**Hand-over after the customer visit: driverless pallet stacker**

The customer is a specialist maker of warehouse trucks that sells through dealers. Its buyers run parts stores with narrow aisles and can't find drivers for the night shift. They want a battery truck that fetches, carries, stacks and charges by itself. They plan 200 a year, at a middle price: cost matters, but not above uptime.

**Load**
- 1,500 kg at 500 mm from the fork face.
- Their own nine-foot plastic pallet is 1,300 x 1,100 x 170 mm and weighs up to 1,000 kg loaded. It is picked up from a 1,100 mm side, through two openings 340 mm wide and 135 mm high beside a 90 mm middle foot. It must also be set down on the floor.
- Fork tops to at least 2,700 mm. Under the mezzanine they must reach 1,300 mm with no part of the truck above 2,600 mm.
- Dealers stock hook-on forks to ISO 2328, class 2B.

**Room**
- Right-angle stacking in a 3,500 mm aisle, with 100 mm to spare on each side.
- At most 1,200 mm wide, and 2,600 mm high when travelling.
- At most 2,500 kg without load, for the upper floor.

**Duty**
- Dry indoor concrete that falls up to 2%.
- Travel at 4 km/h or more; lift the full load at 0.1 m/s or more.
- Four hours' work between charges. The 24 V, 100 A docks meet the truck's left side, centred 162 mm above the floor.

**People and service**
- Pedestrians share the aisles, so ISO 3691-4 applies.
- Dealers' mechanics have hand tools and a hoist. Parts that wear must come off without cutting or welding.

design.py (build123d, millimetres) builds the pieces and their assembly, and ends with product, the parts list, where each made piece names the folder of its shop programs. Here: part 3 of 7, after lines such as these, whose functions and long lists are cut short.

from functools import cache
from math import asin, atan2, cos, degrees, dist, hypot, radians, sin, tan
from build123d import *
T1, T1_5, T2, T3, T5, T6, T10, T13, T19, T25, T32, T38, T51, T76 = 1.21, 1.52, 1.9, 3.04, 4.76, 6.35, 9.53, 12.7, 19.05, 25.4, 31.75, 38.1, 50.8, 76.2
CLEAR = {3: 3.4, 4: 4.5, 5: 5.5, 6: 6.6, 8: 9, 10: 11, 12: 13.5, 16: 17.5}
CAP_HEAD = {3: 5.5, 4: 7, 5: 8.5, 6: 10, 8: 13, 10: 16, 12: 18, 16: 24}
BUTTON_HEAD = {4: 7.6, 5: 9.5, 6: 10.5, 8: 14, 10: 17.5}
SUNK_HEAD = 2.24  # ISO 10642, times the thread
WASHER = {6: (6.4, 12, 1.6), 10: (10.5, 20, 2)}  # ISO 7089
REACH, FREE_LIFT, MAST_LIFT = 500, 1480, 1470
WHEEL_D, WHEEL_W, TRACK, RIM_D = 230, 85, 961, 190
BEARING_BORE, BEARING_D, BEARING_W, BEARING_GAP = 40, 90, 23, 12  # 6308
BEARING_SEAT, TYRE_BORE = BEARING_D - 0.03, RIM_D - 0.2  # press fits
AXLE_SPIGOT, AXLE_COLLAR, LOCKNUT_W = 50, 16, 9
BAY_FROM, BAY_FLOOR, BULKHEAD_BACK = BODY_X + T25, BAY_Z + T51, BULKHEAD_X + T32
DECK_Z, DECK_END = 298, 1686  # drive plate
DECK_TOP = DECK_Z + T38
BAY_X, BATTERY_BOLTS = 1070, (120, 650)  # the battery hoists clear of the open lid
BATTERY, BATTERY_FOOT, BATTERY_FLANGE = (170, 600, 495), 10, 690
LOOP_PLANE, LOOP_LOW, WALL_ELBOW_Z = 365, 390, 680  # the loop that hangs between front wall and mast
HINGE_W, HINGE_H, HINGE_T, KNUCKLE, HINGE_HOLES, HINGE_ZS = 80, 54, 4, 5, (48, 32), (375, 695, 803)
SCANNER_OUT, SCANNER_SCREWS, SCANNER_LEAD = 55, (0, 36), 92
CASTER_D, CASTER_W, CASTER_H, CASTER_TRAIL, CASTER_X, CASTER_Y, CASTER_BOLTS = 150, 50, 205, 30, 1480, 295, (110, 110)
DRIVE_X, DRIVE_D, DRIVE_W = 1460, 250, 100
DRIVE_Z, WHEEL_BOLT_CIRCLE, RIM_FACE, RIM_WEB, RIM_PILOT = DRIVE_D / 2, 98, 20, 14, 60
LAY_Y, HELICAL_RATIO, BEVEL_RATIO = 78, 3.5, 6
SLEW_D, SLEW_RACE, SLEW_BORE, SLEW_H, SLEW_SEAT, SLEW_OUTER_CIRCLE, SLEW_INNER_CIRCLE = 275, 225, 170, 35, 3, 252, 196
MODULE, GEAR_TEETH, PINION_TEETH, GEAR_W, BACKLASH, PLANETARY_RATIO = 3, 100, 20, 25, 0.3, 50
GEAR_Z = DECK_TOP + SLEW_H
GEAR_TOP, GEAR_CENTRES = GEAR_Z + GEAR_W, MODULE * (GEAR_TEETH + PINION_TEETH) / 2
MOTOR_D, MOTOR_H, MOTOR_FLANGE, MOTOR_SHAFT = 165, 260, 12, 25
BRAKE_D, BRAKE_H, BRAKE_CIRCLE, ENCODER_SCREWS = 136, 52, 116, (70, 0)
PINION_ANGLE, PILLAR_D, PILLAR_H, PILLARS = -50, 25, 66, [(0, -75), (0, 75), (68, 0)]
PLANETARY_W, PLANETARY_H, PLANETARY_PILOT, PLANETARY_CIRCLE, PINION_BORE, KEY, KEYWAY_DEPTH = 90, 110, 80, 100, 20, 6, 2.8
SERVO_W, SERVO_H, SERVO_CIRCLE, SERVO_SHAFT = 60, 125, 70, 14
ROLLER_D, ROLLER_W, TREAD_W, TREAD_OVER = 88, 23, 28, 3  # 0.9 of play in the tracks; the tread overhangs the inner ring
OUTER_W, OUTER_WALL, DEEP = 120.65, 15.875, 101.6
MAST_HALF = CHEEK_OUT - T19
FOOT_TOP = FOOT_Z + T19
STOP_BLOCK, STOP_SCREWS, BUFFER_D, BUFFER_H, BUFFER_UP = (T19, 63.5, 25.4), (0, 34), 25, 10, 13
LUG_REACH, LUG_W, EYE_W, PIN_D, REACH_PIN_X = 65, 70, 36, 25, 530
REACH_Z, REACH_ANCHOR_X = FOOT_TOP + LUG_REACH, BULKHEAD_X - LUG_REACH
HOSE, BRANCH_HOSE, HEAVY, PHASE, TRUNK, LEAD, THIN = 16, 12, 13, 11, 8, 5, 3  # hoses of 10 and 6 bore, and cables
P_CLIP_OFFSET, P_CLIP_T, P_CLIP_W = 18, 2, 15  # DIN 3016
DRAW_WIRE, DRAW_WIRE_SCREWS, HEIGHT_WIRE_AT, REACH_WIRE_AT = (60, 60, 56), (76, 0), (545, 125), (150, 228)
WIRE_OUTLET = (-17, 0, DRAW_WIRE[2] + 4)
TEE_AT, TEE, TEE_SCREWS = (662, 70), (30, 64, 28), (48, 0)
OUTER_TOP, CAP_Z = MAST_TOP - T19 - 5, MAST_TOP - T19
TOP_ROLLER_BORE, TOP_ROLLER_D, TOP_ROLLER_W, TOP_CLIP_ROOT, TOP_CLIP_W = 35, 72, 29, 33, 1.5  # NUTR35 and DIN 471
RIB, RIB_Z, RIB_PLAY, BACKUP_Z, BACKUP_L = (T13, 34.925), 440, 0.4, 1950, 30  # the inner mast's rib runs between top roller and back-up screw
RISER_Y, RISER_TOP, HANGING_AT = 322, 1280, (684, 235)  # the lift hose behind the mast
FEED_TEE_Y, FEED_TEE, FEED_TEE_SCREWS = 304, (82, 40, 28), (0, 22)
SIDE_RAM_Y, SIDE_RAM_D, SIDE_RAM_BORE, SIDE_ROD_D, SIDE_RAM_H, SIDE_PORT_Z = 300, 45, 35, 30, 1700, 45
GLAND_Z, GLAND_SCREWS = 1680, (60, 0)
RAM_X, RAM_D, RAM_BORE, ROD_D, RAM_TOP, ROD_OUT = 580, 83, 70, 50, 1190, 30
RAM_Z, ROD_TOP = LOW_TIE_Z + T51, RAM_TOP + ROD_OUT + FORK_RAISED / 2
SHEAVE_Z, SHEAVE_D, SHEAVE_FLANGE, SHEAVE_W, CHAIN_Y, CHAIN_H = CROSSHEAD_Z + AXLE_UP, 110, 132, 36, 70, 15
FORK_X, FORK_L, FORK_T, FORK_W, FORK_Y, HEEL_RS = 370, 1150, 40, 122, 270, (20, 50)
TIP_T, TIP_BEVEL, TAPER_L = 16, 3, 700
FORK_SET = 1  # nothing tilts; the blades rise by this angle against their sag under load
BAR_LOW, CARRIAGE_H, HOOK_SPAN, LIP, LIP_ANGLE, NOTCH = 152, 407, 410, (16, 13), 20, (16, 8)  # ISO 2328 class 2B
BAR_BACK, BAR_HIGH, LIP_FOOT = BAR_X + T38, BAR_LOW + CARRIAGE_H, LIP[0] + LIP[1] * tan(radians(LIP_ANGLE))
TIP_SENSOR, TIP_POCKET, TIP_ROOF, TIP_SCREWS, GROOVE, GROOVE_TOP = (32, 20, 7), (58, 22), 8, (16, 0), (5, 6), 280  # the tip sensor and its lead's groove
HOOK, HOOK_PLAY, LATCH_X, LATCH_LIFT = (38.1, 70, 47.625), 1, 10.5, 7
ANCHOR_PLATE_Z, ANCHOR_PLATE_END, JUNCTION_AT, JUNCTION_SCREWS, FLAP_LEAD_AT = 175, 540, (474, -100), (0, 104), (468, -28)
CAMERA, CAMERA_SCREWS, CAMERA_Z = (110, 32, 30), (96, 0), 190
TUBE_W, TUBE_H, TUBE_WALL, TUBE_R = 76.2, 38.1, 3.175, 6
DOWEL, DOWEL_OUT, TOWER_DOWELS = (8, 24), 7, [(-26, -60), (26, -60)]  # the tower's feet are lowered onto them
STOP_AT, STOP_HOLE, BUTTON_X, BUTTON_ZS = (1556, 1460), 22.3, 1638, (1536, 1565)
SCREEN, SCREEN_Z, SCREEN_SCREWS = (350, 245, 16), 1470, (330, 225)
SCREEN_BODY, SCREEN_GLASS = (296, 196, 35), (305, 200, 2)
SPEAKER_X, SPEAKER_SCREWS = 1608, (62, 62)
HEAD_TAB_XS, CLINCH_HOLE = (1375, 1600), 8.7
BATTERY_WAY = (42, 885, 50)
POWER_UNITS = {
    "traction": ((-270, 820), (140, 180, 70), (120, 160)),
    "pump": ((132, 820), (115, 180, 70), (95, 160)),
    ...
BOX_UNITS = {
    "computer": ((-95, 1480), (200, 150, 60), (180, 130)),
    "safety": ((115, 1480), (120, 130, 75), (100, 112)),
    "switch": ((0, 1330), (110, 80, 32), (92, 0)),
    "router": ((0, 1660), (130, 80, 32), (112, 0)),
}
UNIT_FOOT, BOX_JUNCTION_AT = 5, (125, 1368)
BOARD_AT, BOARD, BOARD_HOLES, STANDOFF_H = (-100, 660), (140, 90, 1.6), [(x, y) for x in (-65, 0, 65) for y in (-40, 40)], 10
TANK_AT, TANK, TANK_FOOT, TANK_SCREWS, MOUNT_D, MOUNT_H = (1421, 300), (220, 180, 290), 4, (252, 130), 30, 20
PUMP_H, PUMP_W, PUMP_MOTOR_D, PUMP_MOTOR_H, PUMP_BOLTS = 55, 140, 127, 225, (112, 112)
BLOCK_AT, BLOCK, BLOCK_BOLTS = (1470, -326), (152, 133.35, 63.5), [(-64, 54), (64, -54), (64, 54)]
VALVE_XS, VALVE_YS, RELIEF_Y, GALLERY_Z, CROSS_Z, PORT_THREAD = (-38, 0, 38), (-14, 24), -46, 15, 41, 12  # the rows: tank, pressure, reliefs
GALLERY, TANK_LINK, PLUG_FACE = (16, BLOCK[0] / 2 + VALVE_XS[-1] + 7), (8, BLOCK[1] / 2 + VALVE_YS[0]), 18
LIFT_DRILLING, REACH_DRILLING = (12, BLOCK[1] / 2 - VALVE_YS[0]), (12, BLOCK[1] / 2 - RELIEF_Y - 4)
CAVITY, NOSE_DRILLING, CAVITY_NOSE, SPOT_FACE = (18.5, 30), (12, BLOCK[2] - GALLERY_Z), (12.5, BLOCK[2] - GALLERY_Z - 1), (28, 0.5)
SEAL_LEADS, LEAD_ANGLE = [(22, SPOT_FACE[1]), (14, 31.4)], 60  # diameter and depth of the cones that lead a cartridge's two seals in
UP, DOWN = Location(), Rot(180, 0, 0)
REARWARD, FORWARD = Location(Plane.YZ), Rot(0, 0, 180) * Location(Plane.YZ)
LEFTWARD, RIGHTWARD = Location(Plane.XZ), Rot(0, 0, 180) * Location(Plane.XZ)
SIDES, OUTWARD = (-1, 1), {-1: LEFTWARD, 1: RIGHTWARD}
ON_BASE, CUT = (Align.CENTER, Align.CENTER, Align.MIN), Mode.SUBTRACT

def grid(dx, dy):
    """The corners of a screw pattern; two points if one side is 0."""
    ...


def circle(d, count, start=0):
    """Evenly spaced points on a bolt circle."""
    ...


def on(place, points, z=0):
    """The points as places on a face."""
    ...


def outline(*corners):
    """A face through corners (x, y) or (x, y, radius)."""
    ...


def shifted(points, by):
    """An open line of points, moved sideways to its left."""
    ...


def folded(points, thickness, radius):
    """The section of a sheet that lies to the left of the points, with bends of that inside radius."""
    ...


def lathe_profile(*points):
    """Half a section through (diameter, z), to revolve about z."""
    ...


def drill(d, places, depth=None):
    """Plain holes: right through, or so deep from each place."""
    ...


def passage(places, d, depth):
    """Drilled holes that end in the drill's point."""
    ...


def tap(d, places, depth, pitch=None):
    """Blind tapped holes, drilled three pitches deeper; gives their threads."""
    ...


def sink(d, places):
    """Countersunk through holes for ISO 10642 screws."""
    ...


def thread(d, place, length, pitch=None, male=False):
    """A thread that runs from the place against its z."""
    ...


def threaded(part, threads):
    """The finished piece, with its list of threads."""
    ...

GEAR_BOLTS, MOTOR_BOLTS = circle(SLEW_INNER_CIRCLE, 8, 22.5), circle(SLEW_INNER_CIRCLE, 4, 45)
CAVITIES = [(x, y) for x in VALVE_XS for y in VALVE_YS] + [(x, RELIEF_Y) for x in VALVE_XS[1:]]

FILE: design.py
VALVE_PLACES = on(UP, CAVITIES, BLOCK[2])
WORK_PORTS = [Pos(x, BLOCK[1] / 2, CROSS_Z) * RIGHTWARD for x in VALVE_XS]
FEED_PORTS = [Pos(-BLOCK[0] / 2, y, GALLERY_Z) * FORWARD for y in VALVE_YS]
LINK_PORTS = [Pos(x, -BLOCK[1] / 2, GALLERY_Z) * LEFTWARD for x in VALVE_XS[1:]]
VALVE_SEATS, PORT_SEATS, LINK_SEATS = ([p * Pos(0, 0, -SPOT_FACE[1]) for p in places] for places in (VALVE_PLACES, WORK_PORTS + FEED_PORTS, LINK_PORTS))  # where the seals bear


@cache
def make_valve_block():
    """Pressure and tank galleries run lengthwise; each work port (lift, reach out, reach in) has a feed and a drain cartridge, whose nose seals in a reamed bore.

    Each reach port also has a relief, whose nose a plugged link joins to the tank gallery: 65 bar on the bore side and 115 on the rod side, 10 kN either way.
    """
    with BuildPart() as part:
        Box(*BLOCK, align=ON_BASE)
        passage(FEED_PORTS, *GALLERY)
        passage(WORK_PORTS[:1], *LIFT_DRILLING)
        passage(WORK_PORTS[1:], *REACH_DRILLING)
        passage(LINK_PORTS, *TANK_LINK)
        passage(VALVE_PLACES, *NOSE_DRILLING)
        drill(CAVITY_NOSE[0], VALVE_PLACES, CAVITY_NOSE[1])
        passage(VALVE_PLACES, *CAVITY)
        drill(SPOT_FACE[0], VALVE_PLACES + WORK_PORTS + FEED_PORTS, SPOT_FACE[1])
        drill(PLUG_FACE, LINK_PORTS, SPOT_FACE[1])
        threads = []
        for d, seats in ((20, VALVE_SEATS), (18, PORT_SEATS), (12, LINK_SEATS)):
            threads += tap(d, seats, PORT_THREAD - SPOT_FACE[1], 1.5)
        for d, depth in SEAL_LEADS:
            with Locations(*[p * Pos(0, 0, -depth) for p in VALVE_PLACES]):
                Cone(d / 2, 0, d / 2 / tan(radians(LEAD_ANGLE / 2)), rotation=(180, 0, 0), align=ON_BASE, mode=CUT)
        drill(CLEAR[8], BLOCK_BOLTS)
    return threaded(part, threads)


# ---------------------------------------------------------------- Bought: fasteners


def turned(*points):
    with BuildPart() as part:
        revolve(lathe_profile(*points), Axis.Z)
    return part.part


def ring(bore, d, length, z=0):
    return turned((bore, z), (d, z), (d, z + length), (bore, z + length))


@cache
def make_screw(standard, d, length):
    """ISO 4762 cap, ISO 7380 button, ISO 10642 countersunk, ISO 4017 hexagon or ISO 4026 set screw."""
    tip = [(0, -length), (d - 1, -length), (d, 0.5 - length)]
    if standard == "ISO4762":
        head = [(d, 0), (CAP_HEAD[d], 0), (CAP_HEAD[d], 0.9 * d), (0.9 * CAP_HEAD[d], d)]
    elif standard == "ISO7380":
        head = [(d, 0), (BUTTON_HEAD[d], 0), (BUTTON_HEAD[d], 0.08 * d), (0.85 * BUTTON_HEAD[d], 0.3 * d), (0.75 * d, 0.55 * d)]
    elif standard == "ISO10642":
        head = [(d, -(SUNK_HEAD - 1) * d / 2), (SUNK_HEAD * d, 0)]
    else:
        head = [(d, 0)]
    top = head[-1][1]
    with BuildPart() as part:
        revolve(lathe_profile(*tip, *head, (0, top)), Axis.Z)
        with BuildSketch(Plane.XY.offset(top)):
            RegularPolygon({"ISO4762": 0.4 * d, "ISO4017": CAP_HEAD[d] / 2}.get(standard, 0.28 * d), 6, major_radius=False)
        if standard == "ISO4017":
            extrude(amount=0.66 * d)
        else:
            extrude(amount=-0.4 * d, mode=CUT)
    return part.part


@cache
def make_nut(d, flats, height):
    with BuildPart() as part:
        with BuildSketch():
            RegularPolygon(flats / 2, 6, major_radius=False)
            Circle(d / 2, mode=CUT)
        extrude(amount=height)
    return part.part


@cache
def make_circlip(groove, d, thickness):
    with BuildPart() as part:
        with BuildSketch():
            Circle(d / 2)
            Circle(groove / 2, mode=CUT)
            Rectangle(d, 3, align=(Align.MIN, Align.CENTER), mode=CUT)
        extrude(amount=thickness)
    return part.part


@cache
def make_locknut():  # KM8
    with BuildPart() as part:
        revolve(lathe_profile((BEARING_BORE, 0), (50, 0), (58, 3), (58, LOCKNUT_W), (BEARING_BORE, LOCKNUT_W)), Axis.Z)
        with PolarLocations(29, 4):
            Box(5, 6, 2 * LOCKNUT_W, mode=CUT)
    return threaded(part, [thread(BEARING_BORE, Pos(0, 0, LOCKNUT_W), LOCKNUT_W, 1.5)])


@cache
def make_pinion_key():  # DIN 6885
    with BuildPart() as part:
        Box(KEY, KEY, GEAR_W - 5, align=ON_BASE)
    return part.part


@cache
def make_washer(d):
    return ring(*WASHER[d])


@cache
def make_dowel():
    d, length = DOWEL
    return turned((0, 0), (d - 1, 0), (d, 1), (d, length - 1), (d - 1, length), (0, length))


@cache
def make_end_washer():
    return ring(CLEAR[6], PINION_BORE + 8, 3)


WASHER_T = 1.6


@cache
def make_large_washer():
    return ring(6.4, 18, WASHER_T)


HINGE_WASHER_T = 1.2


@cache
def make_hinge_washer():
    return ring(5.3, 15, HINGE_WASHER_T)


@cache
def make_bush(d, wall):
    """Lines a cable hole; its collar lies on the origin and its barb behind the wall."""
    back = -wall - 0.2
    return turned((d - 1.6, back - 3), (d - 0.6, back - 3), (d + 1.2, back), (d, back), (d, 0), (d + 4, 0), (d + 4, 1.5), (d - 1.6, 1.5))


@cache
def make_p_clip(d):
    """The origin is under its screw; the line runs along y."""
    line = Pos(P_CLIP_OFFSET, 0, P_CLIP_T + d / 2) * LEFTWARD
    with BuildPart() as part:
        with Locations((-P_CLIP_W / 2, 0)):
            Box(P_CLIP_OFFSET + P_CLIP_W / 2, P_CLIP_W, P_CLIP_T, align=(Align.MIN, Align.CENTER, Align.MIN))
        with Locations(line):
            Cylinder(d / 2 + P_CLIP_T - 0.2, P_CLIP_W)
            Cylinder(d / 2, P_CLIP_W, mode=CUT)
        drill(6.4, [(0, 0)])
    return part.part


@cache
def make_cable_gland():
    with BuildPart() as part:
        revolve(lathe_profile((10, -8), (16, -8), (16, 0), (19, 0), (19, 25, 5), (TRUNK, 25), (TRUNK, 15), (10, 15)), Axis.Z)
        with BuildSketch():
            RegularPolygon(10, 6, major_radius=False)
            Circle(5, mode=CUT)
        extrude(amount=4)
    return threaded(part, [thread(16, UP, 8, 1.5, male=True)])


@cache
def make_clinch_nut():
    return turned((6, -0.9), (CLINCH_HOLE, -0.9), (CLINCH_HOLE, 0), (11, 0), (11, 4), (6, 4))


@cache
def make_standoff():
    with BuildPart() as part:
        with BuildSketch():
            RegularPolygon(2.75, 6, major_radius=False)
        extrude(amount=STANDOFF_H)
        add(turned((0, 0), (3, 0), (3, -6), (0, -6)))
        threads = tap(3, [Pos(0, 0, STANDOFF_H)], 6)
    return threaded(part, threads + [thread(3, UP, 6, male=True)])


@cache
def make_buffer():
    with BuildPart() as part:
        revolve(lathe_profile((0, -8), (6, -8), (6, 0), (BUFFER_D, 0), (BUFFER_D, BUFFER_H, 3), (0, BUFFER_H)), Axis.Z)
    return threaded(part, [thread(6, UP, 8, male=True)])


@cache
def make_rubber_mount():
    with BuildPart() as part:
        revolve(lathe_profile((0, -15), (8, -15), (8, 0), (MOUNT_D, 0), (MOUNT_D, MOUNT_H), (0, MOUNT_H)), Axis.Z)
        threads = tap(8, [Pos(0, 0, MOUNT_H)], 10)
    return threaded(part, threads + [thread(8, UP, 15, male=True)])


@cache
def make_tube_plug():
    with BuildPart() as part:
        with BuildSketch():
            RectangleRounded(TUBE_W, TUBE_H, TUBE_R)
        extrude(amount=-4)
        with BuildSketch():
            RectangleRounded(TUBE_W - 2 * TUBE_WALL, TUBE_H - 2 * TUBE_WALL, TUBE_R - TUBE_WALL)
        extrude(amount=15)
    return part.part


def hinge_leaf(side):
    """Half a butt hinge: the frame's leaf (+x) has the pin and the outer knuckles."""
    knuckle = Pos(0, 0, KNUCKLE) * LEFTWARD
    with BuildPart() as part:
        with Locations((side * (HINGE_W / 4 + 1), 0)):
            Box(HINGE_W / 2 - 2, HINGE_H, HINGE_T, align=ON_BASE)
        with Locations(knuckle):
            Cylinder(5.1, HINGE_H, mode=CUT)
        for y, length in ([(-19, 16), (19, 16)] if side > 0 else [(0, 21.6)]):
            with Locations(knuckle * Pos(0, 0, y)):
                Cylinder(4.9, length)
            with Locations((side * 4, y, 0)):
                Box(4, length, HINGE_T, align=ON_BASE)
        with Locations(knuckle):
            Cylinder(2.5 if side > 0 else 2.55, HINGE_H, mode=Mode.ADD if side > 0 else CUT)
        sink(5, on(UP, [p for p in grid(*HINGE_HOLES) if p[0] * side > 0], HINGE_T))
    return part.part


@cache
def make_hinge_frame_leaf():
    return hinge_leaf(1)


@cache
def make_hinge_door_leaf():
    return hinge_leaf(-1)


LATCH_DEPTH = HOOK[2] - LIP[1] + HOOK_PLAY
FORK_H = BAR_HIGH + LATCH_DEPTH
BLADE = Pos(0, 0, FORK_T) * Rot(0, FORK_SET, 0)  # its top face, from the fork face on
TIP_SEAT = BLADE * Pos(3 + TIP_SENSOR[0] / 2 - FORK_L, 0, -TIP_ROOF) * DOWN


def on_blade(x, z):
    return tuple((BLADE * Pos(x, 0, z)).position)[::2]


GROOVE_LINE = [on_blade(TIP_POCKET[0] - GROOVE[1] - FORK_L, -TIP_ROOF - TIP_SENSOR[2] / 2), (FORK_T / 2, FORK_T / 2), (FORK_T / 2, GROOVE_TOP), (FORK_T + 1, GROOVE_TOP)]


@cache
def make_fork():
    """Forged, with an upset heel and a long taper. The origin is under the fork face; the blade runs toward -x."""
    (long, wide, high), nose = HOOK, LIP[1] - HOOK_PLAY
    hook = [(0, 0), (LIP[0] + HOOK_PLAY, 0), (LIP[0] + HOOK_PLAY + nose * tan(radians(LIP_ANGLE)), -nose), (long, -nose), (long, high - nose), (0, high - nose)]
    blade = [on_blade(*p) for p in ((4 * TIP_BEVEL - FORK_L, 0), (-FORK_L, -TIP_BEVEL), (-FORK_L, -TIP_T), (TAPER_L - FORK_L, -FORK_T))]
    latch = Pos(FORK_T + LATCH_X, 0, FORK_H)
    with BuildPart() as part:
        with BuildSketch(Plane.XZ):
            add(outline((FORK_T, FORK_H), (0, FORK_H, 8), (0, FORK_T, HEEL_RS[0]), *blade, (FORK_T, on_blade(FORK_T, -FORK_T)[1], HEEL_RS[1])))
        extrude(amount=FORK_W / 2, both=True)
        with BuildSketch(Plane.XZ):
            add(outline(*[(FORK_T + x, BAR_HIGH + z) for x, z in hook]))
            add(outline(*[(FORK_T + x, BAR_HIGH - HOOK_SPAN - z) for x, z in hook]))
        extrude(amount=wide / 2, both=True)
        with BuildSketch(*[Plane.XZ.offset(s * FORK_W / 2) for s in SIDES]):
            add(folded(shifted(GROOVE_LINE, -GROOVE[0] / 2), GROOVE[0], 7))
        extrude(amount=GROOVE[1], both=True, mode=CUT)
        with BuildSketch(Plane(BLADE * Pos(-FORK_L, 0, -TIP_ROOF))):
            Rectangle(2 * TIP_POCKET[0], TIP_POCKET[1])
            with Locations((TIP_POCKET[0] - GROOVE[1], 0)):
                Rectangle(2 * GROOVE[1], FORK_W)
        extrude(amount=-FORK_T, mode=CUT)
        drill(3, on(TIP_SEAT, grid(*TIP_SCREWS)), TIP_ROOF)
        drill(20, [latch], LATCH_DEPTH)
    return threaded(part, [thread(20, latch, LATCH_DEPTH, 1.5), *[thread(3, p, TIP_ROOF) for p in on(TIP_SEAT, grid(*TIP_SCREWS))]])


@cache
def make_fork_latch():
    low = 3 - LATCH_DEPTH
    with BuildPart() as part:
        revolve(lathe_profile((12.1, low), (20, low), (20, 0), (24, 0), (24, 8), (7.1, 8), (7.1, LATCH_LIFT - 12), (12.1, LATCH_LIFT - 12)), Axis.Z)
    return threaded(part, [thread(20, UP, -low, 1.5, male=True)])


@cache
def make_latch_pin():
    return turned((0, -LATCH_DEPTH - 6), (12, -LATCH_DEPTH - 6), (12, -12), (7, -12), (7, 8), (14, 8), (14, 16), (28, 18), (28, 30, 4), (0, 30))


@cache
def make_backup_screw():
    """A set screw with a brass pad, whose face is on the origin."""
    with BuildPart() as part:
        revolve(lathe_profile((0, 0), (7, 0), (7, 2), (10, 2), (10, BACKUP_L), (0, BACKUP_L)), Axis.Z)
        with BuildSketch(Plane.XY.offset(BACKUP_L)):
            RegularPolygon(2.5, 6, major_radius=False)
        extrude(amount=-5, mode=CUT)
    return threaded(part, [thread(10, Pos(0, 0, BACKUP_L), BACKUP_L - 2, male=True)])


@cache
def make_chain_anchor():
    with BuildPart() as part:
        revolve(lathe_profile((0, -58), (14, -58), (16, -57), (16, 20), (0, 20)), Axis.Z)
        with Locations((0, 0, 20)):
            Box(18, 26, 40, align=ON_BASE)
        with Locations((0, 0, 60)):
            Box(20, CHAIN_H + 1, 44, mode=CUT)
        with Locations(Pos(0, 0, 50) * LEFTWARD):
            Cylinder(2.55, 30)
    return threaded(part, [thread(16, Pos(0, 0, 20), 78, male=True)])


# ---------------------------------------------------------------- Bought: wheels and bearings


@cache
def make_bearing_inner():
    return turned((BEARING_BORE, 0, 1.5), (58, 0), (58, BEARING_W), (BEARING_BORE, BEARING_W, 1.5))


@cache
def make_bearing_outer():
    return turned((58.3, 0), (BEARING_D, 0, 1.5), (BEARING_D, BEARING_W, 1.5), (58.3, BEARING_W))

@cache
def make_roller_outer():
    """25 mm of flat tread. The rated load presses 800 MPa into the lower wear strips and 540 into the upper ones, which first yield at 2,000; the masts' S355 tracks shake down at 820, and get 720."""
    low, high = -TREAD_OVER, TREAD_W - TREAD_OVER
    return turned((58.3, low), (ROLLER_D, low, 1.5), (ROLLER_D, high, 1.5), (58.3, high))


@cache
def make_top_roller_inner():
    return turned((TOP_ROLLER_BORE, 0, 0.6), (50, 0), (50, TOP_ROLLER_W), (TOP_ROLLER_BORE, TOP_ROLLER_W, 0.6))


@cache
def make_top_roller():
    """26 mm of flat tread. At full lift it stands 386 mm above the foot roller, and the rated load presses 14 kN and 745 MPa into the rib."""
    return turned((50.3, 0.5), (TOP_ROLLER_D, 0.5, 1), (TOP_ROLLER_D, TOP_ROLLER_W - 0.5, 1), (50.3, TOP_ROLLER_W - 0.5))


@cache
def make_load_tyre():
    return turned((TYRE_BORE, 0), (WHEEL_D, 0, 7), (WHEEL_D, WHEEL_W, 7), (TYRE_BORE, WHEEL_W))


@cache
def make_drive_tyre():
    w = DRIVE_W / 2
    return turned((TYRE_BORE, -w), (DRIVE_D, -w, 10), (DRIVE_D, w, 10), (TYRE_BORE, w))


CASTER_AXLE = Pos(-CASTER_TRAIL, 0, CASTER_D / 2) * LEFTWARD


@cache
def make_caster_top():
    with BuildPart() as part:
        with BuildSketch(Plane.XY.offset(CASTER_H)):
            RectangleRounded(136, 136, 12)
        extrude(amount=-8)
        add(turned((0, CASTER_H), (92, CASTER_H), (92, CASTER_H - 22), (40.1, CASTER_H - 22), (40.1, CASTER_H - 8), (0, CASTER_H - 8)))
        drill(CLEAR[10], on(UP, grid(*CASTER_BOLTS), CASTER_H))
    return part.part


@cache
def make_caster_fork():
    top = CASTER_H - 22.1
    with BuildPart() as part:
        with BuildSketch(Plane.XZ):
            add(outline((-CASTER_TRAIL - 28, 58, 14), (-CASTER_TRAIL + 22, 58, 14), (46, top - 50, 20), (46, top), (-46, top)))
        extrude(amount=CASTER_W / 2 + 8, both=True)
        with Locations(CASTER_AXLE):
            Cylinder(CASTER_D / 2 + 6, CASTER_W + 1, mode=CUT)
            Cylinder(8, CASTER_W + 22)
        add(turned((0, top), (40, top), (40, CASTER_H - 8.1), (0, CASTER_H - 8.1)))
        with Locations((52, 0, top - 52)):
            Cylinder(14, 50, align=ON_BASE)  # spring housing
    return part.part


@cache
def make_caster_wheel():
    w, hub = CASTER_W / 2, CASTER_D - 30
    return turned((16.1, -w), (40, -w), (44, 8 - w), (hub, 8 - w), (hub, -w), (CASTER_D, -w, 6), (CASTER_D, w, 6), (hub, w), (hub, w - 8), (44, w - 8), (40, w), (16.1, w))


# ---------------------------------------------------------------- Bought: drive and steering


def flatted(d, z, length):
    """A shaft end with a driving flat, from z upward."""
    with BuildPart() as part:
        with BuildSketch(Plane.XY.offset(z)):
            Circle(d / 2)
            with Locations((0.9 * d, 0)):
                Rectangle(d, d, mode=CUT)
        extrude(amount=length)
    return part.part


@cache
def make_slewing_outer():
    with BuildPart() as part:
        revolve(lathe_profile((SLEW_RACE + 0.4, 0), (SLEW_D - 1, 0), (SLEW_D, 0.5), (SLEW_D, SLEW_H), (SLEW_RACE + 0.4, SLEW_H)), Axis.Z)
        with Locations(*on(UP, circle(SLEW_OUTER_CIRCLE, 12, 15), SLEW_H)):
            CounterBoreHole(CLEAR[10] / 2, 8.75, 11)
    return part.part


@cache
def make_slewing_inner():
    with BuildPart() as part:
        add(ring(SLEW_BORE, SLEW_RACE, SLEW_H))
        drill(CLEAR[10], GEAR_BOLTS)
    return part.part


WHEEL_AXIS, HELICAL_Z, HELICAL_W = Pos(0, 0, DRIVE_Z) * Rot(-90, 0, 0), 262, 26
SUN_R = LAY_Y / (1 + HELICAL_RATIO)


@cache
def make_gearbox_case():
    """The origin is on the floor under the steering axis."""
    head, neck = DRIVE_D + 4, GEAR_TOP - 6
    with BuildPart() as part:
        revolve(lathe_profile((0, head), (200, head), (200, DECK_Z + 4), (218, DECK_Z + 8), (218, DECK_TOP), (SLEW_BORE - 0.1, DECK_TOP), (SLEW_BORE - 0.1, neck - 1), (SLEW_BORE - 2, neck),
                              (110, neck), (110, DECK_TOP - 10), (64, DECK_TOP - 10), (64, neck), (0, neck)), Axis.Z)
        with Locations((0, LAY_Y, head)):
            Cylinder(68, 41, align=ON_BASE)
        with BuildSketch(Plane.XZ.offset(-DRIVE_W / 2 - 6)):
            add(outline((-78, DRIVE_Z - 78, 77), (78, DRIVE_Z - 78, 77), (78, DRIVE_Z + 40, 80), (58, head + 4), (-58, head + 4), (-78, DRIVE_Z + 40, 80)))
        extrude(amount=-62)
        add(turned((0, neck), (45.1, neck), (45.1, HELICAL_Z - 0.2), (0, HELICAL_Z - 0.2)), mode=CUT)
        with Locations((0, LAY_Y, 0)):
            add(turned((0, HELICAL_Z + HELICAL_W + 2), (124, HELICAL_Z + HELICAL_W + 2), (124, HELICAL_Z - 0.2), (24.1, HELICAL_Z - 0.2), (24.1, DRIVE_Z), (0, DRIVE_Z)), mode=CUT)
        with Locations(WHEEL_AXIS):
            add(turned((0, 40), (50.1, 40), (50.1, 63), (140, 63), (140, 104.2), (50.1, 104.2), (50.1, 112.2), (0, 112.2)), mode=CUT)
        threads = tap(10, on(UP, GEAR_BOLTS, DECK_TOP), 19)
    return threaded(part, threads)


@cache
def make_gearbox_input():
    top = GEAR_TOP - 8
    with BuildPart() as part:
        revolve(lathe_profile((0, HELICAL_Z), (2 * SUN_R - 0.4, HELICAL_Z), (2 * SUN_R - 0.4, HELICAL_Z + HELICAL_W + 4), (45, HELICAL_Z + HELICAL_W + 4), (45, top), (0, top)), Axis.Z)
        add(flatted(MOTOR_SHAFT + 0.04, GEAR_TOP - 42, 40), mode=CUT)
    return part.part


@cache
def make_gearbox_lay_shaft():
    wheel = 2 * (LAY_Y - SUN_R)
    return turned((0, DRIVE_Z + 40), (18, DRIVE_Z + 40), (26, DRIVE_Z + 62), (24, DRIVE_Z + 62), (24, HELICAL_Z), (wheel, HELICAL_Z), (wheel, HELICAL_Z + HELICAL_W), (0, HELICAL_Z + HELICAL_W))


@cache
def make_gearbox_output():
    """Wheel hub, shaft and crown wheel; z runs from the wheel's middle."""
    with BuildPart() as part:
        revolve(lathe_profile((0, 8), (RIM_PILOT - 2, 8), (RIM_PILOT - 0.05, 9), (RIM_PILOT - 0.05, RIM_FACE), (124, RIM_FACE), (124, 50), (50, 50), (50, LAY_Y + 14), (130, LAY_Y + 14),
                              (130, 104), (50, 104), (50, 112), (0, 112)), Axis.Z)
        threads = tap(12, [p * DOWN for p in on(UP, circle(WHEEL_BOLT_CIRCLE, 5), RIM_FACE)], 19)
    return threaded(part, threads)


MOTOR_TERMINALS = [(MOTOR_D / 2 + 36, y, 205) for y in (-24, 0, 24)]


@cache
def make_traction_stator():
    with BuildPart() as part:
        revolve(lathe_profile((25.1, -4), (SLEW_BORE - 2, -4), (SLEW_BORE - 0.1, -3), (SLEW_BORE - 0.1, 0), (214, 0), (214, MOTOR_FLANGE), (MOTOR_D, MOTOR_FLANGE), (MOTOR_D, 40), (MOTOR_D - 14, 40),
                              (MOTOR_D - 14, MOTOR_H - 30), (MOTOR_D, MOTOR_H - 30), (MOTOR_D, MOTOR_H, 6), (25.1, MOTOR_H), (25.1, MOTOR_H - 35), (101, MOTOR_H - 35), (101, 35), (25.1, 35)), Axis.Z)
        with Locations((0, 0, 40)), PolarLocations(MOTOR_D / 2 - 4.5, 20, 9):
            Box(8, 4, MOTOR_H - 70, align=ON_BASE)
        with Locations((MOTOR_D / 2 + 8, 0, MOTOR_TERMINALS[0][2])):
            Box(44, 76, 60)
        with Locations(*[Pos(x - 4, y, z) * REARWARD for x, y, z in MOTOR_TERMINALS]):
            Cylinder(9, 8)
        drill(CLEAR[8], MOTOR_BOLTS, MOTOR_FLANGE)
        threads = tap(6, on(UP, circle(BRAKE_CIRCLE, 3, 60), MOTOR_H), 15)
    return threaded(part, threads)


@cache
def make_traction_rotor():
    top = MOTOR_H + BRAKE_H
    with BuildPart() as part:
        revolve(lathe_profile((0, -8), (MOTOR_SHAFT, -8), (MOTOR_SHAFT, 35.2), (100, 35.2), (100, MOTOR_H - 35.2), (MOTOR_SHAFT, MOTOR_H - 35.2), (MOTOR_SHAFT, MOTOR_H), (12, MOTOR_H),
                              (12, top + 20), (0, top + 20)), Axis.Z)
        add(flatted(MOTOR_SHAFT, -40, 32))
        add(flatted(MOTOR_SHAFT, MOTOR_H, 12))
    return part.part


@cache
def make_brake_magnet():
    with BuildPart() as part:
        revolve(lathe_profile((100, 0), (BRAKE_D, 0), (BRAKE_D, BRAKE_H, 3), (30, BRAKE_H), (30, 10.4), (100, 10.4)), Axis.Z)
        drill(CLEAR[6], circle(BRAKE_CIRCLE, 3, 60))
        threads = tap(4, on(UP, grid(*ENCODER_SCREWS), BRAKE_H), 10)
    return threaded(part, threads)


@cache
def make_brake_disc():
    with BuildPart() as part:
        add(ring(0, 98, 10, 0.2))
        add(flatted(MOTOR_SHAFT + 0.04, 0, 12), mode=CUT)
    return part.part


@cache
def make_motor_encoder():
    with BuildPart() as part:
        with BuildSketch():
            SlotOverall(ENCODER_SCREWS[0] + 14, 20)
        extrude(amount=3)
        add(turned((0, 0), (58, 0), (58, 34, 3), (0, 34)))
        drill(12.2, [(0, 0)], 22)
        drill(CLEAR[4], grid(*ENCODER_SCREWS))
    return part.part


MOUNT_TOP = DECK_TOP + PILLAR_H + T13


@cache
def make_planetary_case():
    with BuildPart() as part:
        with BuildSketch():
            RectangleRounded(PLANETARY_W, PLANETARY_W, 8)
        extrude(amount=10)
        with BuildSketch(Plane.XY.offset(PLANETARY_H)):
            RectangleRounded(SERVO_W + 2, SERVO_W + 2, 4)
        extrude(amount=-24)
        add(turned((0, -3), (PLANETARY_PILOT - 1, -3), (PLANETARY_PILOT, -2.5), (PLANETARY_PILOT, PLANETARY_H - 24), (0, PLANETARY_H - 24)))
        add(turned((0, -3), (25.1, -3), (25.1, 19.8), (66, 19.8), (66, 56), (30.1, 56), (30.1, PLANETARY_H - 4), (50.05, PLANETARY_H - 4), (50.05, PLANETARY_H), (0, PLANETARY_H)), mode=CUT)
        drill(CLEAR[6], circle(PLANETARY_CIRCLE, 4, 45), 10)
        threads = tap(5, on(UP, circle(SERVO_CIRCLE, 4, 45), PLANETARY_H), 11)
    return threaded(part, threads)


@cache
def make_planetary_output():
    end, shoulder = GEAR_Z + 0.5 - MOUNT_TOP, GEAR_TOP - MOUNT_TOP
    with BuildPart() as part:
        revolve(lathe_profile((0, end), (PINION_BORE - 1, end), (PINION_BORE, end + 0.5), (PINION_BORE, shoulder), (25, shoulder), (25, 20), (64, 20), (64, 55.8), (0, 55.8)), Axis.Z)
        with Locations((PINION_BORE / 2 - 0.5, 0, shoulder - GEAR_W + 2.5)):
            Box(KEY, KEY, GEAR_W - 5, align=ON_BASE, mode=CUT)
        threads = tap(6, [Pos(0, 0, end) * DOWN], 15)
    return threaded(part, threads)


@cache
def make_planetary_input():
    with BuildPart() as part:
        add(ring(0, 30, PLANETARY_H - 5 - 56, 56))
        add(flatted(SERVO_SHAFT + 0.04, PLANETARY_H - 30, 30), mode=CUT)
    return part.part


@cache
def make_servo_stator():
    with BuildPart() as part:
        with BuildSketch():
            RectangleRounded(SERVO_W, SERVO_W, 4)
        extrude(amount=8)
        with BuildSketch():
            RegularPolygon(SERVO_W / 2 - 1, 8, major_radius=False, rotation=22.5)
        extrude(amount=SERVO_H)
        with Locations((0, 0, SERVO_H)):
            Box(24, 24, 24)  # plug
        add(turned((0, -3), (49, -3), (50, -2.5), (50, 0), (0, 0)))
        add(turned((0, -3), (SERVO_SHAFT + 0.1, -3), (SERVO_SHAFT + 0.1, 14), (33, 14), (33, 90), (0, 90)), mode=CUT)
        drill(CLEAR[5], circle(SERVO_CIRCLE, 4, 45), 8)
    return part.part


@cache
def make_servo_rotor():
    with BuildPart() as part:
        revolve(lathe_profile((0, -4), (SERVO_SHAFT, -4), (SERVO_SHAFT, 14.2), (32, 14.2), (32, 89.8), (0, 89.8)), Axis.Z)
        add(flatted(SERVO_SHAFT, -30, 26))
    return part.part


# ---------------------------------------------------------------- Bought: hydraulics

PISTON, SIDE_GLAND, RAM_GLAND, RAM_PORT_Z = 30, 60, 50, 20
SIDE_FLOOR = SIDE_RAM_H - SIDE_GLAND - MAST_LIFT - PISTON
RAM_FLOOR = RAM_TOP - RAM_Z - RAM_GLAND - FREE_LIFT / 2 - PISTON


def side_port(side):
    return Pos(-side * (SIDE_RAM_D / 2 - 3), 0, SIDE_PORT_Z) * Rot(0, -side * 90, 0)


def mast_cylinder(side):
    """Stands in an outer channel, with its gland screwed to the web at -y."""
    web, gland = MAST_HALF - OUTER_WALL - SIDE_RAM_Y, SIDE_RAM_H - SIDE_GLAND
    with BuildPart() as part:
        Cylinder(SIDE_RAM_D / 2, SIDE_RAM_H, align=ON_BASE)
        with Locations((0, -web, GLAND_Z)):
            Box(80, 32, 36, align=(Align.CENTER, Align.MIN, Align.CENTER))
        add(turned((0, SIDE_PORT_Z - 5), (8, SIDE_PORT_Z - 5), (8, SIDE_FLOOR), (SIDE_RAM_BORE, SIDE_FLOOR), (SIDE_RAM_BORE, gland), (SIDE_ROD_D + 0.1, gland), (SIDE_ROD_D + 0.1, SIDE_RAM_H), (0, SIDE_RAM_H)), mode=CUT)
        with Locations(side_port(side)):
            Cylinder(12, 10, align=ON_BASE, mode=CUT)
        threads = tap(16, [side_port(side)], 11, 1.5) + tap(12, [DOWN], 19) + tap(8, on(Pos(0, -web, GLAND_Z) * LEFTWARD, grid(*GLAND_SCREWS)), 15)
    return threaded(part, threads)


@cache
def make_left_mast_cylinder():
    return mast_cylinder(-1)


@cache
def make_right_mast_cylinder():
    return mast_cylinder(1)


@cache
def make_mast_cylinder_rod():
    top = CAP_Z - FOOT_TOP
    with BuildPart() as part:
        revolve(lathe_profile((0, SIDE_FLOOR), (SIDE_RAM_BORE - 0.1, SIDE_FLOOR), (SIDE_RAM_BORE - 0.1, SIDE_FLOOR + PISTON), (SIDE_ROD_D, SIDE_FLOOR + PISTON), (SIDE_ROD_D, top), (0, top)), Axis.Z)
        threads = tap(8, [Pos(0, 0, top)], 20)
    return threaded(part, threads)


RAM_PORT = Pos(0, RAM_D / 2 - 2.5, RAM_PORT_Z) * RIGHTWARD
RAM_VALVE_L, RAM_VALVE_DROP = 61, 16


@cache
def make_ram_barrel():
    high = RAM_TOP - RAM_Z
    with BuildPart() as part:
        revolve(lathe_profile((0, -11), (38, -11), (39.8, -10), (39.8, 0), (RAM_D, 0), (RAM_D, high - 2), (RAM_D - 4, high), (ROD_D + 0.1, high), (ROD_D + 0.1, high - RAM_GLAND),
                              (RAM_BORE, high - RAM_GLAND), (RAM_BORE, RAM_FLOOR), (0, RAM_FLOOR)), Axis.Z)
        with Locations(RAM_PORT):
            Cylinder(12, 10, align=ON_BASE, mode=CUT)
        drill(8, [(0, 23, RAM_FLOOR)], RAM_FLOOR - RAM_PORT_Z)
        threads = tap(16, [RAM_PORT], 11, 1.5) + tap(12, [Pos(0, 0, -11) * DOWN], 24)
    return threaded(part, threads)


@cache
def make_ram_rod():
    """The origin is at its top."""
    low, d = RAM_Z + RAM_FLOOR - RAM_TOP - ROD_OUT, ROD_D - 0.05
    return turned((0, low), (RAM_BORE - 0.1, low), (RAM_BORE - 0.1, low + PISTON), (d, low + PISTON), (d, -1), (d - 2, 0), (0, 0))


REACH_CLOSED, REACH_BORE, REACH_ROD, REACH_FLOOR, REACH_PISTON = REACH_ANCHOR_X - REACH_PIN_X, 45, 30, 44, 25
REACH_SPARE = 5  # of stroke beyond each buffer
REACH_PORTS = [(36, 42, z) for z in (62, 98)]


@cache
def make_reach_barrel():
    """The origin is on its pin; z runs toward the rod and y up."""
    end, gland = REACH_CLOSED - LUG_W / 2 - REACH_SPARE - 1, REACH_FLOOR + REACH_PISTON + REACH + 2 * REACH_SPARE
    with BuildPart() as part:
        with Locations(REARWARD):
            Cylinder(25, EYE_W)
        Box(EYE_W, 40, 36, align=ON_BASE)
        add(ring(0, 56, end - 36, 36))
        with Locations((0, 39, 80)):
            Box(30, 26, 64)
        with Locations(*[Pos(x - 11, y, z) * REARWARD for x, y, z in REACH_PORTS]):
            Cylinder(9, 22)
        with Locations((0, 32, 100)):
            Cylinder(5, gland - 90, align=ON_BASE)  # pipe to the rod side
        add(turned((0, REACH_FLOOR), (REACH_BORE, REACH_FLOOR), (REACH_BORE, gland), (REACH_ROD + 0.1, gland), (REACH_ROD + 0.1, end), (0, end)), mode=CUT)
        drill(PIN_D, [REARWARD], EYE_W)
    return part.part


@cache
def make_reach_rod():
    eye, low = Pos(0, 0, REACH_CLOSED) * REARWARD, REACH_FLOOR + REACH_SPARE
    with BuildPart() as part:
        revolve(lathe_profile((0, low), (REACH_BORE - 0.1, low), (REACH_BORE - 0.1, low + REACH_PISTON), (REACH_ROD, low + REACH_PISTON), (REACH_ROD, REACH_CLOSED), (0, REACH_CLOSED)), Axis.Z)
        with Locations(eye):
            Cylinder(25, EYE_W)
        drill(PIN_D, [eye], EYE_W)
    return part.part


BURST_L, ELBOW, WALL_SHANK = 58, (16, 34), 48


@cache
def make_burst_valve():
    with BuildPart() as part:
        revolve(lathe_profile((7, -9), (16, -9), (16, 0), (21, 0), (21, BURST_L - 12), (16, BURST_L - 12), (16, BURST_L), (7, BURST_L)), Axis.Z)
    return threaded(part, [thread(16, UP, 9, 1.5, male=True)])


@cache
def make_ram_valve():
    """A hose-burst valve whose swivel elbow points down beside the ram tie's tongue, where the hose's nut and its spanner have room."""
    with BuildPart() as part:
        revolve(lathe_profile((0, -9), (16, -9), (16, 0), (21, 0), (21, RAM_VALVE_L + 11), (0, RAM_VALVE_L + 11)), Axis.Z)
        with Locations(Pos(0, 0, RAM_VALVE_L) * Rot(90, 0, 0)):
            Cylinder(9, RAM_VALVE_DROP, align=ON_BASE)
            Cylinder(4.5, RAM_VALVE_DROP, align=ON_BASE, mode=CUT)
        add(ring(0, 7, RAM_VALVE_L + 9, -9), mode=CUT)
    return threaded(part, [thread(16, UP, 9, 1.5, male=True)])


def elbow(shank):
    out, up = ELBOW
    with BuildPart() as part:
        revolve(lathe_profile((0, -shank), (18, -shank), (18, 0), (23, 0), (23, 6), (20, 6), (20, out + 10), (0, out + 10)), Axis.Z)
        with Locations(Pos(0, 0, out) * Rot(-90, 0, 0)):
            Cylinder(9, up, align=ON_BASE)
            Cylinder(4.5, up, align=ON_BASE, mode=CUT)
        add(ring(0, 8, out + shank + 4, -shank), mode=CUT)
    return threaded(part, [thread(18, UP, shank, 1.5, male=True)])


@cache
def make_hose_elbow():
    return elbow(10)


@cache
def make_wall_elbow():
    return elbow(WALL_SHANK)


@cache
def make_wall_nut():
    with BuildPart() as part:
        add(make_nut(18, 24, 6))
    return threaded(part, [thread(18, Pos(0, 0, 6), 6, 1.5)])


VALVE_H, CARTRIDGE_STEM = 72, [(0, -38), (12.4, -38), (12.4, -29), (14, -29), (14, -15), (18.4, -15), (18.4, -10), (20, -10), (20, 0)]


@cache
def make_cartridge_valve():
    with BuildPart() as part:
        revolve(lathe_profile(*CARTRIDGE_STEM, (27, 0), (27, 10), (35, 10), (35, 60), (20, 60), (20, VALVE_H), (0, VALVE_H)), Axis.Z)
    return threaded(part, [thread(20, UP, 10, 1.5, male=True)])


@cache
def make_relief_valve():
    with BuildPart() as part:
        revolve(lathe_profile(*CARTRIDGE_STEM, (22, 0), (22, 34), (17, 36), (17, 52), (0, 52)), Axis.Z)
        with BuildSketch():
            RegularPolygon(12, 6, major_radius=False)
        extrude(amount=10)
    return threaded(part, [thread(20, UP, 10, 1.5, male=True)])


@cache
def make_link_plug():
    with BuildPart() as part:
        revolve(lathe_profile((0, -9), (12, -9), (12, 0), (17, 0), (17, 3), (0, 3)), Axis.Z)
        with BuildSketch(Plane.XY.offset(3)):
            RegularPolygon(3, 6, major_radius=False)
        extrude(amount=-6, mode=CUT)
    return threaded(part, [thread(12, UP, 9, 1.5, male=True)])


@cache
def make_hose_tee():
    with BuildPart() as part:
        Box(*TEE, align=ON_BASE)
        Box(TEE_SCREWS[0] + 14, 20, 5, align=ON_BASE)
        with Locations(Pos(0, 0, TEE[2] / 2) * LEFTWARD):
            Cylinder(9, TEE[1] + 24)
        with Locations(*on(UP, grid(0, 34), TEE[2])):
            Cylinder(9, 12, align=ON_BASE)
        drill(CLEAR[6], grid(*TEE_SCREWS))
        threads = tap(12, [GAUGE_PORT], 12, 1.5)
    return threaded(part, threads)


GAUGE_PORT, GAUGE_L = Pos(0, -TEE[1] / 2 - 12, TEE[2] / 2) * LEFTWARD, 52
FEED_TEE_PORTS = [Pos(y - FEED_TEE_Y, s * (FEED_TEE[1] / 2 + 12), FEED_TEE[2] / 2) * Rot(-90 * s, 0, 0) for y, s in ((LOOP_PLANE, -1), (RISER_Y, -1), (LOOP_PLANE, 1))]


@cache
def make_pressure_sensor():
    with BuildPart() as part:
        revolve(lathe_profile((0, -9), (12, -9), (12, 0), (19, 0), (19, GAUGE_L - 12), (12, GAUGE_L - 12), (12, GAUGE_L), (0, GAUGE_L)), Axis.Z)
        with BuildSketch():
            RegularPolygon(9.6, 6, major_radius=False)
        extrude(amount=8)
    return threaded(part, [thread(12, UP, 9, 1.5, male=True)])


@cache
def make_feed_tee():
    """Takes the reach loop from below, and feeds the mast cylinders downward and the ram upward; the origin is between its screws."""
    with BuildPart() as part:
        with Locations((-10, 0)):
            Box(*FEED_TEE, align=(Align.MIN, Align.CENTER, Align.MIN))
        with Locations(*FEED_TEE_PORTS):
            Cylinder(9, 12, align=(Align.CENTER, Align.CENTER, Align.MAX))
        drill(CLEAR[6], grid(*FEED_TEE_SCREWS))
    return part.part


TANK_TOP = TANK_FOOT + TANK[2]
PUMP_PORTS = [(x, -PUMP_W / 2 - 22, TANK_TOP + PUMP_H / 2) for x in (-50, -15)]
PUMP_TERMINALS = [(x, -PUMP_MOTOR_D / 2 - 14, TANK_TOP + PUMP_H + 185) for x in (-16, 16)]


@cache
def make_pump_and_tank():
    """The gear pump hangs from its flange into the oil."""
    w, d, h = TANK
    with BuildPart() as part:
        with BuildSketch():
            RectangleRounded(TANK_SCREWS[0] + 30, TANK_SCREWS[1] + 30, 12)
        extrude(amount=TANK_FOOT)
        with BuildSketch(Plane.XY.offset(TANK_FOOT)):
            RectangleRounded(w, d, 20)
        extrude(amount=h)
        with BuildSketch(Plane.XY.offset(TANK_FOOT + 3)):
            RectangleRounded(w - 6, d - 6, 17)
        extrude(amount=h - 6, mode=CUT)
        drill(110, [(0, 0, TANK_TOP)], 5)
        with Locations((w / 2 - 2, 0, h - 30), Location((w / 2 - 2, 0, 60))):
            Cylinder(14, 16, rotation=(0, 90, 0), align=ON_BASE)  # filler and sight glass
        drill(CLEAR[8], grid(*TANK_SCREWS))
        with BuildSketch(Plane.XY.offset(TANK_TOP)):
            RectangleRounded(PUMP_W, PUMP_W, 14)
        extrude(amount=PUMP_H)
        with Locations((0, 0, TANK_TOP - 90)):
            Box(72, 68, 90, align=ON_BASE)
        add(turned((0, 25), (60, 25), (60, 50), (18, 55), (18, TANK_TOP - 90), (0, TANK_TOP - 90)))  # suction pipe and strainer
        with Locations(*[Pos(x, y + 11, z) * LEFTWARD for x, y, z in PUMP_PORTS]):
            Cylinder(10, 22)
        threads = tap(8, on(UP, grid(*PUMP_BOLTS), TANK_TOP + PUMP_H), 18)
    return threaded(part, threads)


@cache
def make_pump_motor():
    low = TANK_TOP + PUMP_H
    with BuildPart() as part:
        revolve(lathe_profile((0, low), (PUMP_MOTOR_D + 6, low), (PUMP_MOTOR_D + 6, low + 20), (PUMP_MOTOR_D, low + 20), (PUMP_MOTOR_D, low + PUMP_MOTOR_H, 12), (0, low + PUMP_MOTOR_H)), Axis.Z)
        with BuildSketch(Plane.XY.offset(low)):
            RectangleRounded(PUMP_W, PUMP_W, 14)
        extrude(amount=10)
        with Locations(*[Pos(x, y + 12, z) * LEFTWARD for x, y, z in PUMP_TERMINALS]):
            Cylinder(7, 24)
        drill(CLEAR[8], on(UP, grid(*PUMP_BOLTS), low + 10), 10)
    return part.part


# ---------------------------------------------------------------- Bought: electrics

BATTERY_TOP = BATTERY_FOOT + BATTERY[2]


@cache
def make_battery():
    w, d, h = BATTERY
    with BuildPart() as part:
        Box(w, BATTERY_FLANGE, BATTERY_FOOT, align=ON_BASE)
        with BuildSketch(Plane.XY.offset(BATTERY_FOOT)):
            RectangleRounded(w, d, 8)
        extrude(amount=h)
        with Locations(*on(UP, grid(0, d - 80), BATTERY_TOP)):
            Box(110, 12, 34, align=ON_BASE)  # lifting handles
            Box(86, 12, 24, align=ON_BASE, mode=CUT)
        with Locations((25 - w / 2, BATTERY_WAY[0], BATTERY_TOP)):
            Box(50, 56, 66, align=ON_BASE)  # socket
        drill(CLEAR[12], grid(*BATTERY_BOLTS), BATTERY_FOOT)
    return part.part


@cache
def make_battery_plug():
    with BuildPart() as part:
        with Locations((50 - BATTERY[0] / 2, BATTERY_WAY[0], BATTERY_WAY[1] - BAY_FLOOR - 6)):
            Box(62, 54, 26, align=(Align.MIN, Align.CENTER, Align.CENTER))
    return part.part


def housing(unit, fins=0, studs=(), sockets=()):
    """A boxed unit on a screw flange, with cooling fins, or stud terminals and signal sockets, on its face."""
    _, (w, h, depth), (dx, dy) = unit
    body = (w, dy - 16) if dy else (dx - 16, h)
    with BuildPart() as part:
        with BuildSketch():
            RectangleRounded(w, h, 5)
        extrude(amount=UNIT_FOOT)
        with BuildSketch():
            RectangleRounded(*body, 4)
        extrude(amount=depth - 12 * bool(studs))
        if fins:
            with Locations((0, 0, depth)), GridLocations(body[0] / (fins + 1), 0, fins, 1):
                Box(body[0] / (fins + 1) / 2, h, 16, mode=CUT)
        if studs:
            with Locations(*studs):
                Cylinder(7, depth, align=ON_BASE)
        if sockets:
            with Locations(*sockets):
                Box(14, 11, depth, align=ON_BASE)
        drill(CLEAR[5], grid(dx, dy))
    return part.part


TRACTION_STUDS = [(-20, 50), (20, 50), (-40, -50), (0, -50), (40, -50)]  # B+, B-, U, V, W
PUMP_STUDS = [(-35, 50), (0, 50), (35, 50)]  # B+, B-, M-
PAIR_STUDS, BRANCH_STUDS = [(0, 24), (0, -24)], [(-18, 0), (18, 0)]
FEEDBACK_SOCKETS, BMS_SOCKET = [(52, -10), (52, -25)], (-30, -30)  # motor encoder and thermistor; the CAN bus goes on to the battery


@cache
def make_traction_controller():
    return housing(POWER_UNITS["traction"], studs=TRACTION_STUDS, sockets=[(0, -15), (-45, 10), (45, 10), (45, 25), (20, -25), *FEEDBACK_SOCKETS])


@cache
def make_pump_controller():
    return housing(POWER_UNITS["pump"], studs=PUMP_STUDS, sockets=[(0, -30), BMS_SOCKET])


@cache
def make_main_contactor():
    return housing(POWER_UNITS["first contactor"], studs=PAIR_STUDS, sockets=[(0, 0)])


@cache
def make_safety_relays():
    return housing(POWER_UNITS["relays"])


@cache
def make_main_fuse():
    return housing(POWER_UNITS["fuse"], studs=PAIR_STUDS)


@cache
def make_branch_fuse():
    return housing(POWER_UNITS["control fuse"], studs=BRANCH_STUDS)


@cache
def make_steering_drive():
    return housing(POWER_UNITS["steering"], fins=5)


@cache
def make_converter():
    return housing(POWER_UNITS["converter"], fins=9)


@cache
def make_computer():
    return housing(BOX_UNITS["computer"], fins=14)


@cache
def make_safety_controller():
    return housing(BOX_UNITS["safety"])


@cache
def make_ethernet_switch():
    return housing(BOX_UNITS["switch"])


@cache
def make_router():
    return housing(BOX_UNITS["router"])


@cache
def make_speaker():
    with BuildPart() as part:
        with BuildSketch():
            RectangleRounded(78, 78, 8)
        extrude(amount=14)
        add(turned((0, 14), (66, 14), (40, 30), (40, 42), (0, 42)))
        add(turned((0, 0), (62, 0), (20, 18), (0, 18)), mode=CUT)
        threads = tap(4, [p * DOWN for p in on(UP, grid(*SPEAKER_SCREWS))], 8)
    return threaded(part, threads)


@cache
def make_touch_screen():
    with BuildPart() as part:
        with BuildSketch():
            RectangleRounded(*SCREEN[:2], 8)
        extrude(amount=SCREEN[2])
        chamfer(part.edges().group_by(Axis.Z)[-1], 3)
        Box(*SCREEN_BODY, align=(Align.CENTER, Align.CENTER, Align.MAX))
        with Locations((0, 0, SCREEN[2] - SCREEN_GLASS[2])):
            Box(SCREEN_GLASS[0] + 3, SCREEN_GLASS[1] + 3, SCREEN_GLASS[2], align=ON_BASE, mode=CUT)
        threads = tap(4, [p * DOWN for p in on(UP, grid(*SCREEN_SCREWS))], 9)
    return threaded(part, threads)


@cache
def make_screen_glass():
    with BuildPart() as part:
        Box(*SCREEN_GLASS, align=ON_BASE)
    return part.part


STOP_RING = 1.5


@cache
def make_stop_button():
    with BuildPart() as part:
        revolve(lathe_profile((0, -45), (20, -45), (20, -14), (22, -14), (22, 0), (29, 0), (29, 14), (40, 16), (40, 28, 7), (0, 30)), Axis.Z)
    return threaded(part, [thread(22, UP, 14, 1.5, male=True)])


@cache
def make_stop_ring():
    return ring(STOP_HOLE, 60, STOP_RING)


@cache
def make_stop_nut():
    with BuildPart() as part:
        add(make_nut(22, 28, 5))
    return threaded(part, [thread(22, Pos(0, 0, 5), 5, 1.5)])


def stud_mounted(d, height):
    """A round head on an M12 x 1 neck."""
    with BuildPart() as part:
        revolve(lathe_profile((0, -18), (12, -18), (12, 0), (d, 0), (d, height, height / 2), (0, height)), Axis.Z)
    return threaded(part, [thread(12, UP, 18, 1, male=True)])


@cache
def make_push_button():
    return stud_mounted(16, 3)


@cache
def make_antenna():
    return stud_mounted(48, 12)


SWITCH_L, TOP_SWITCH_L = 62, 35


def barrel_sensor(length):
    """M12 x 1, with its face on the origin."""
    with BuildPart() as part:
        revolve(lathe_profile((0, 0), (11, 0), (12, 0.5), (12, length), (0, length)), Axis.Z)
    return threaded(part, [thread(12, Pos(0, 0, length), length, 1, male=True)])


@cache
def make_limit_switch():
    return barrel_sensor(SWITCH_L)


@cache
def make_top_switch():
    return barrel_sensor(TOP_SWITCH_L)


@cache
def make_safety_switch():
    return barrel_sensor(SWITCH_L)


@cache
def make_tip_sensor():
    with BuildPart() as part:
        Box(*TIP_SENSOR, align=ON_BASE)
        with Locations(*on(UP, grid(*TIP_SCREWS), TIP_SENSOR[2])):
            CounterBoreHole(CLEAR[3] / 2, 3.25, 3)
    return part.part


@cache
def make_draw_wire_encoder():
    with BuildPart() as part:
        with BuildSketch():
            RectangleRounded(DRAW_WIRE_SCREWS[0] + 16, DRAW_WIRE[1], 5)
        extrude(amount=4)
        Box(*DRAW_WIRE, align=ON_BASE)
        with Locations(WIRE_OUTLET[:2]):
            Cylinder(6, WIRE_OUTLET[2], align=ON_BASE)
        drill(CLEAR[5], grid(*DRAW_WIRE_SCREWS))
    return part.part


@cache
def make_junction_box():
    with BuildPart() as part:
        Box(30, JUNCTION_SCREWS[1] + 14, UNIT_FOOT, align=ON_BASE)
        Box(30, JUNCTION_SCREWS[1] - 14, 22, align=ON_BASE)
        drill(CLEAR[4], grid(*JUNCTION_SCREWS))
    return part.part


@cache
def make_depth_camera():
    with BuildPart() as part:
        with BuildSketch():
            RectangleRounded(*CAMERA[:2], 6)
        extrude(amount=CAMERA[2])
        drill(16, on(UP, [(-28, 0), (0, 0), (28, 0)], CAMERA[2]), 2)  # lenses
        with Locations(*on(UP, grid(*CAMERA_SCREWS), CAMERA[2])):
            CounterBoreHole(CLEAR[4] / 2, 4.5, 6)
    return part.part


SCANNER_D, SCANNER_BODY, SCANNER_WINDOW = 64, 62, (70, 46)


@cache
def make_scanner():
    with BuildPart() as part:
        revolve(lathe_profile((0, 0), (SCANNER_D, 0, 2), (SCANNER_D, SCANNER_BODY - 12), (SCANNER_D - 6, SCANNER_BODY), (0, SCANNER_BODY)), Axis.Z)
        threads = tap(4, [p * DOWN for p in on(UP, grid(*SCANNER_SCREWS))], 9)
    return threaded(part, threads)
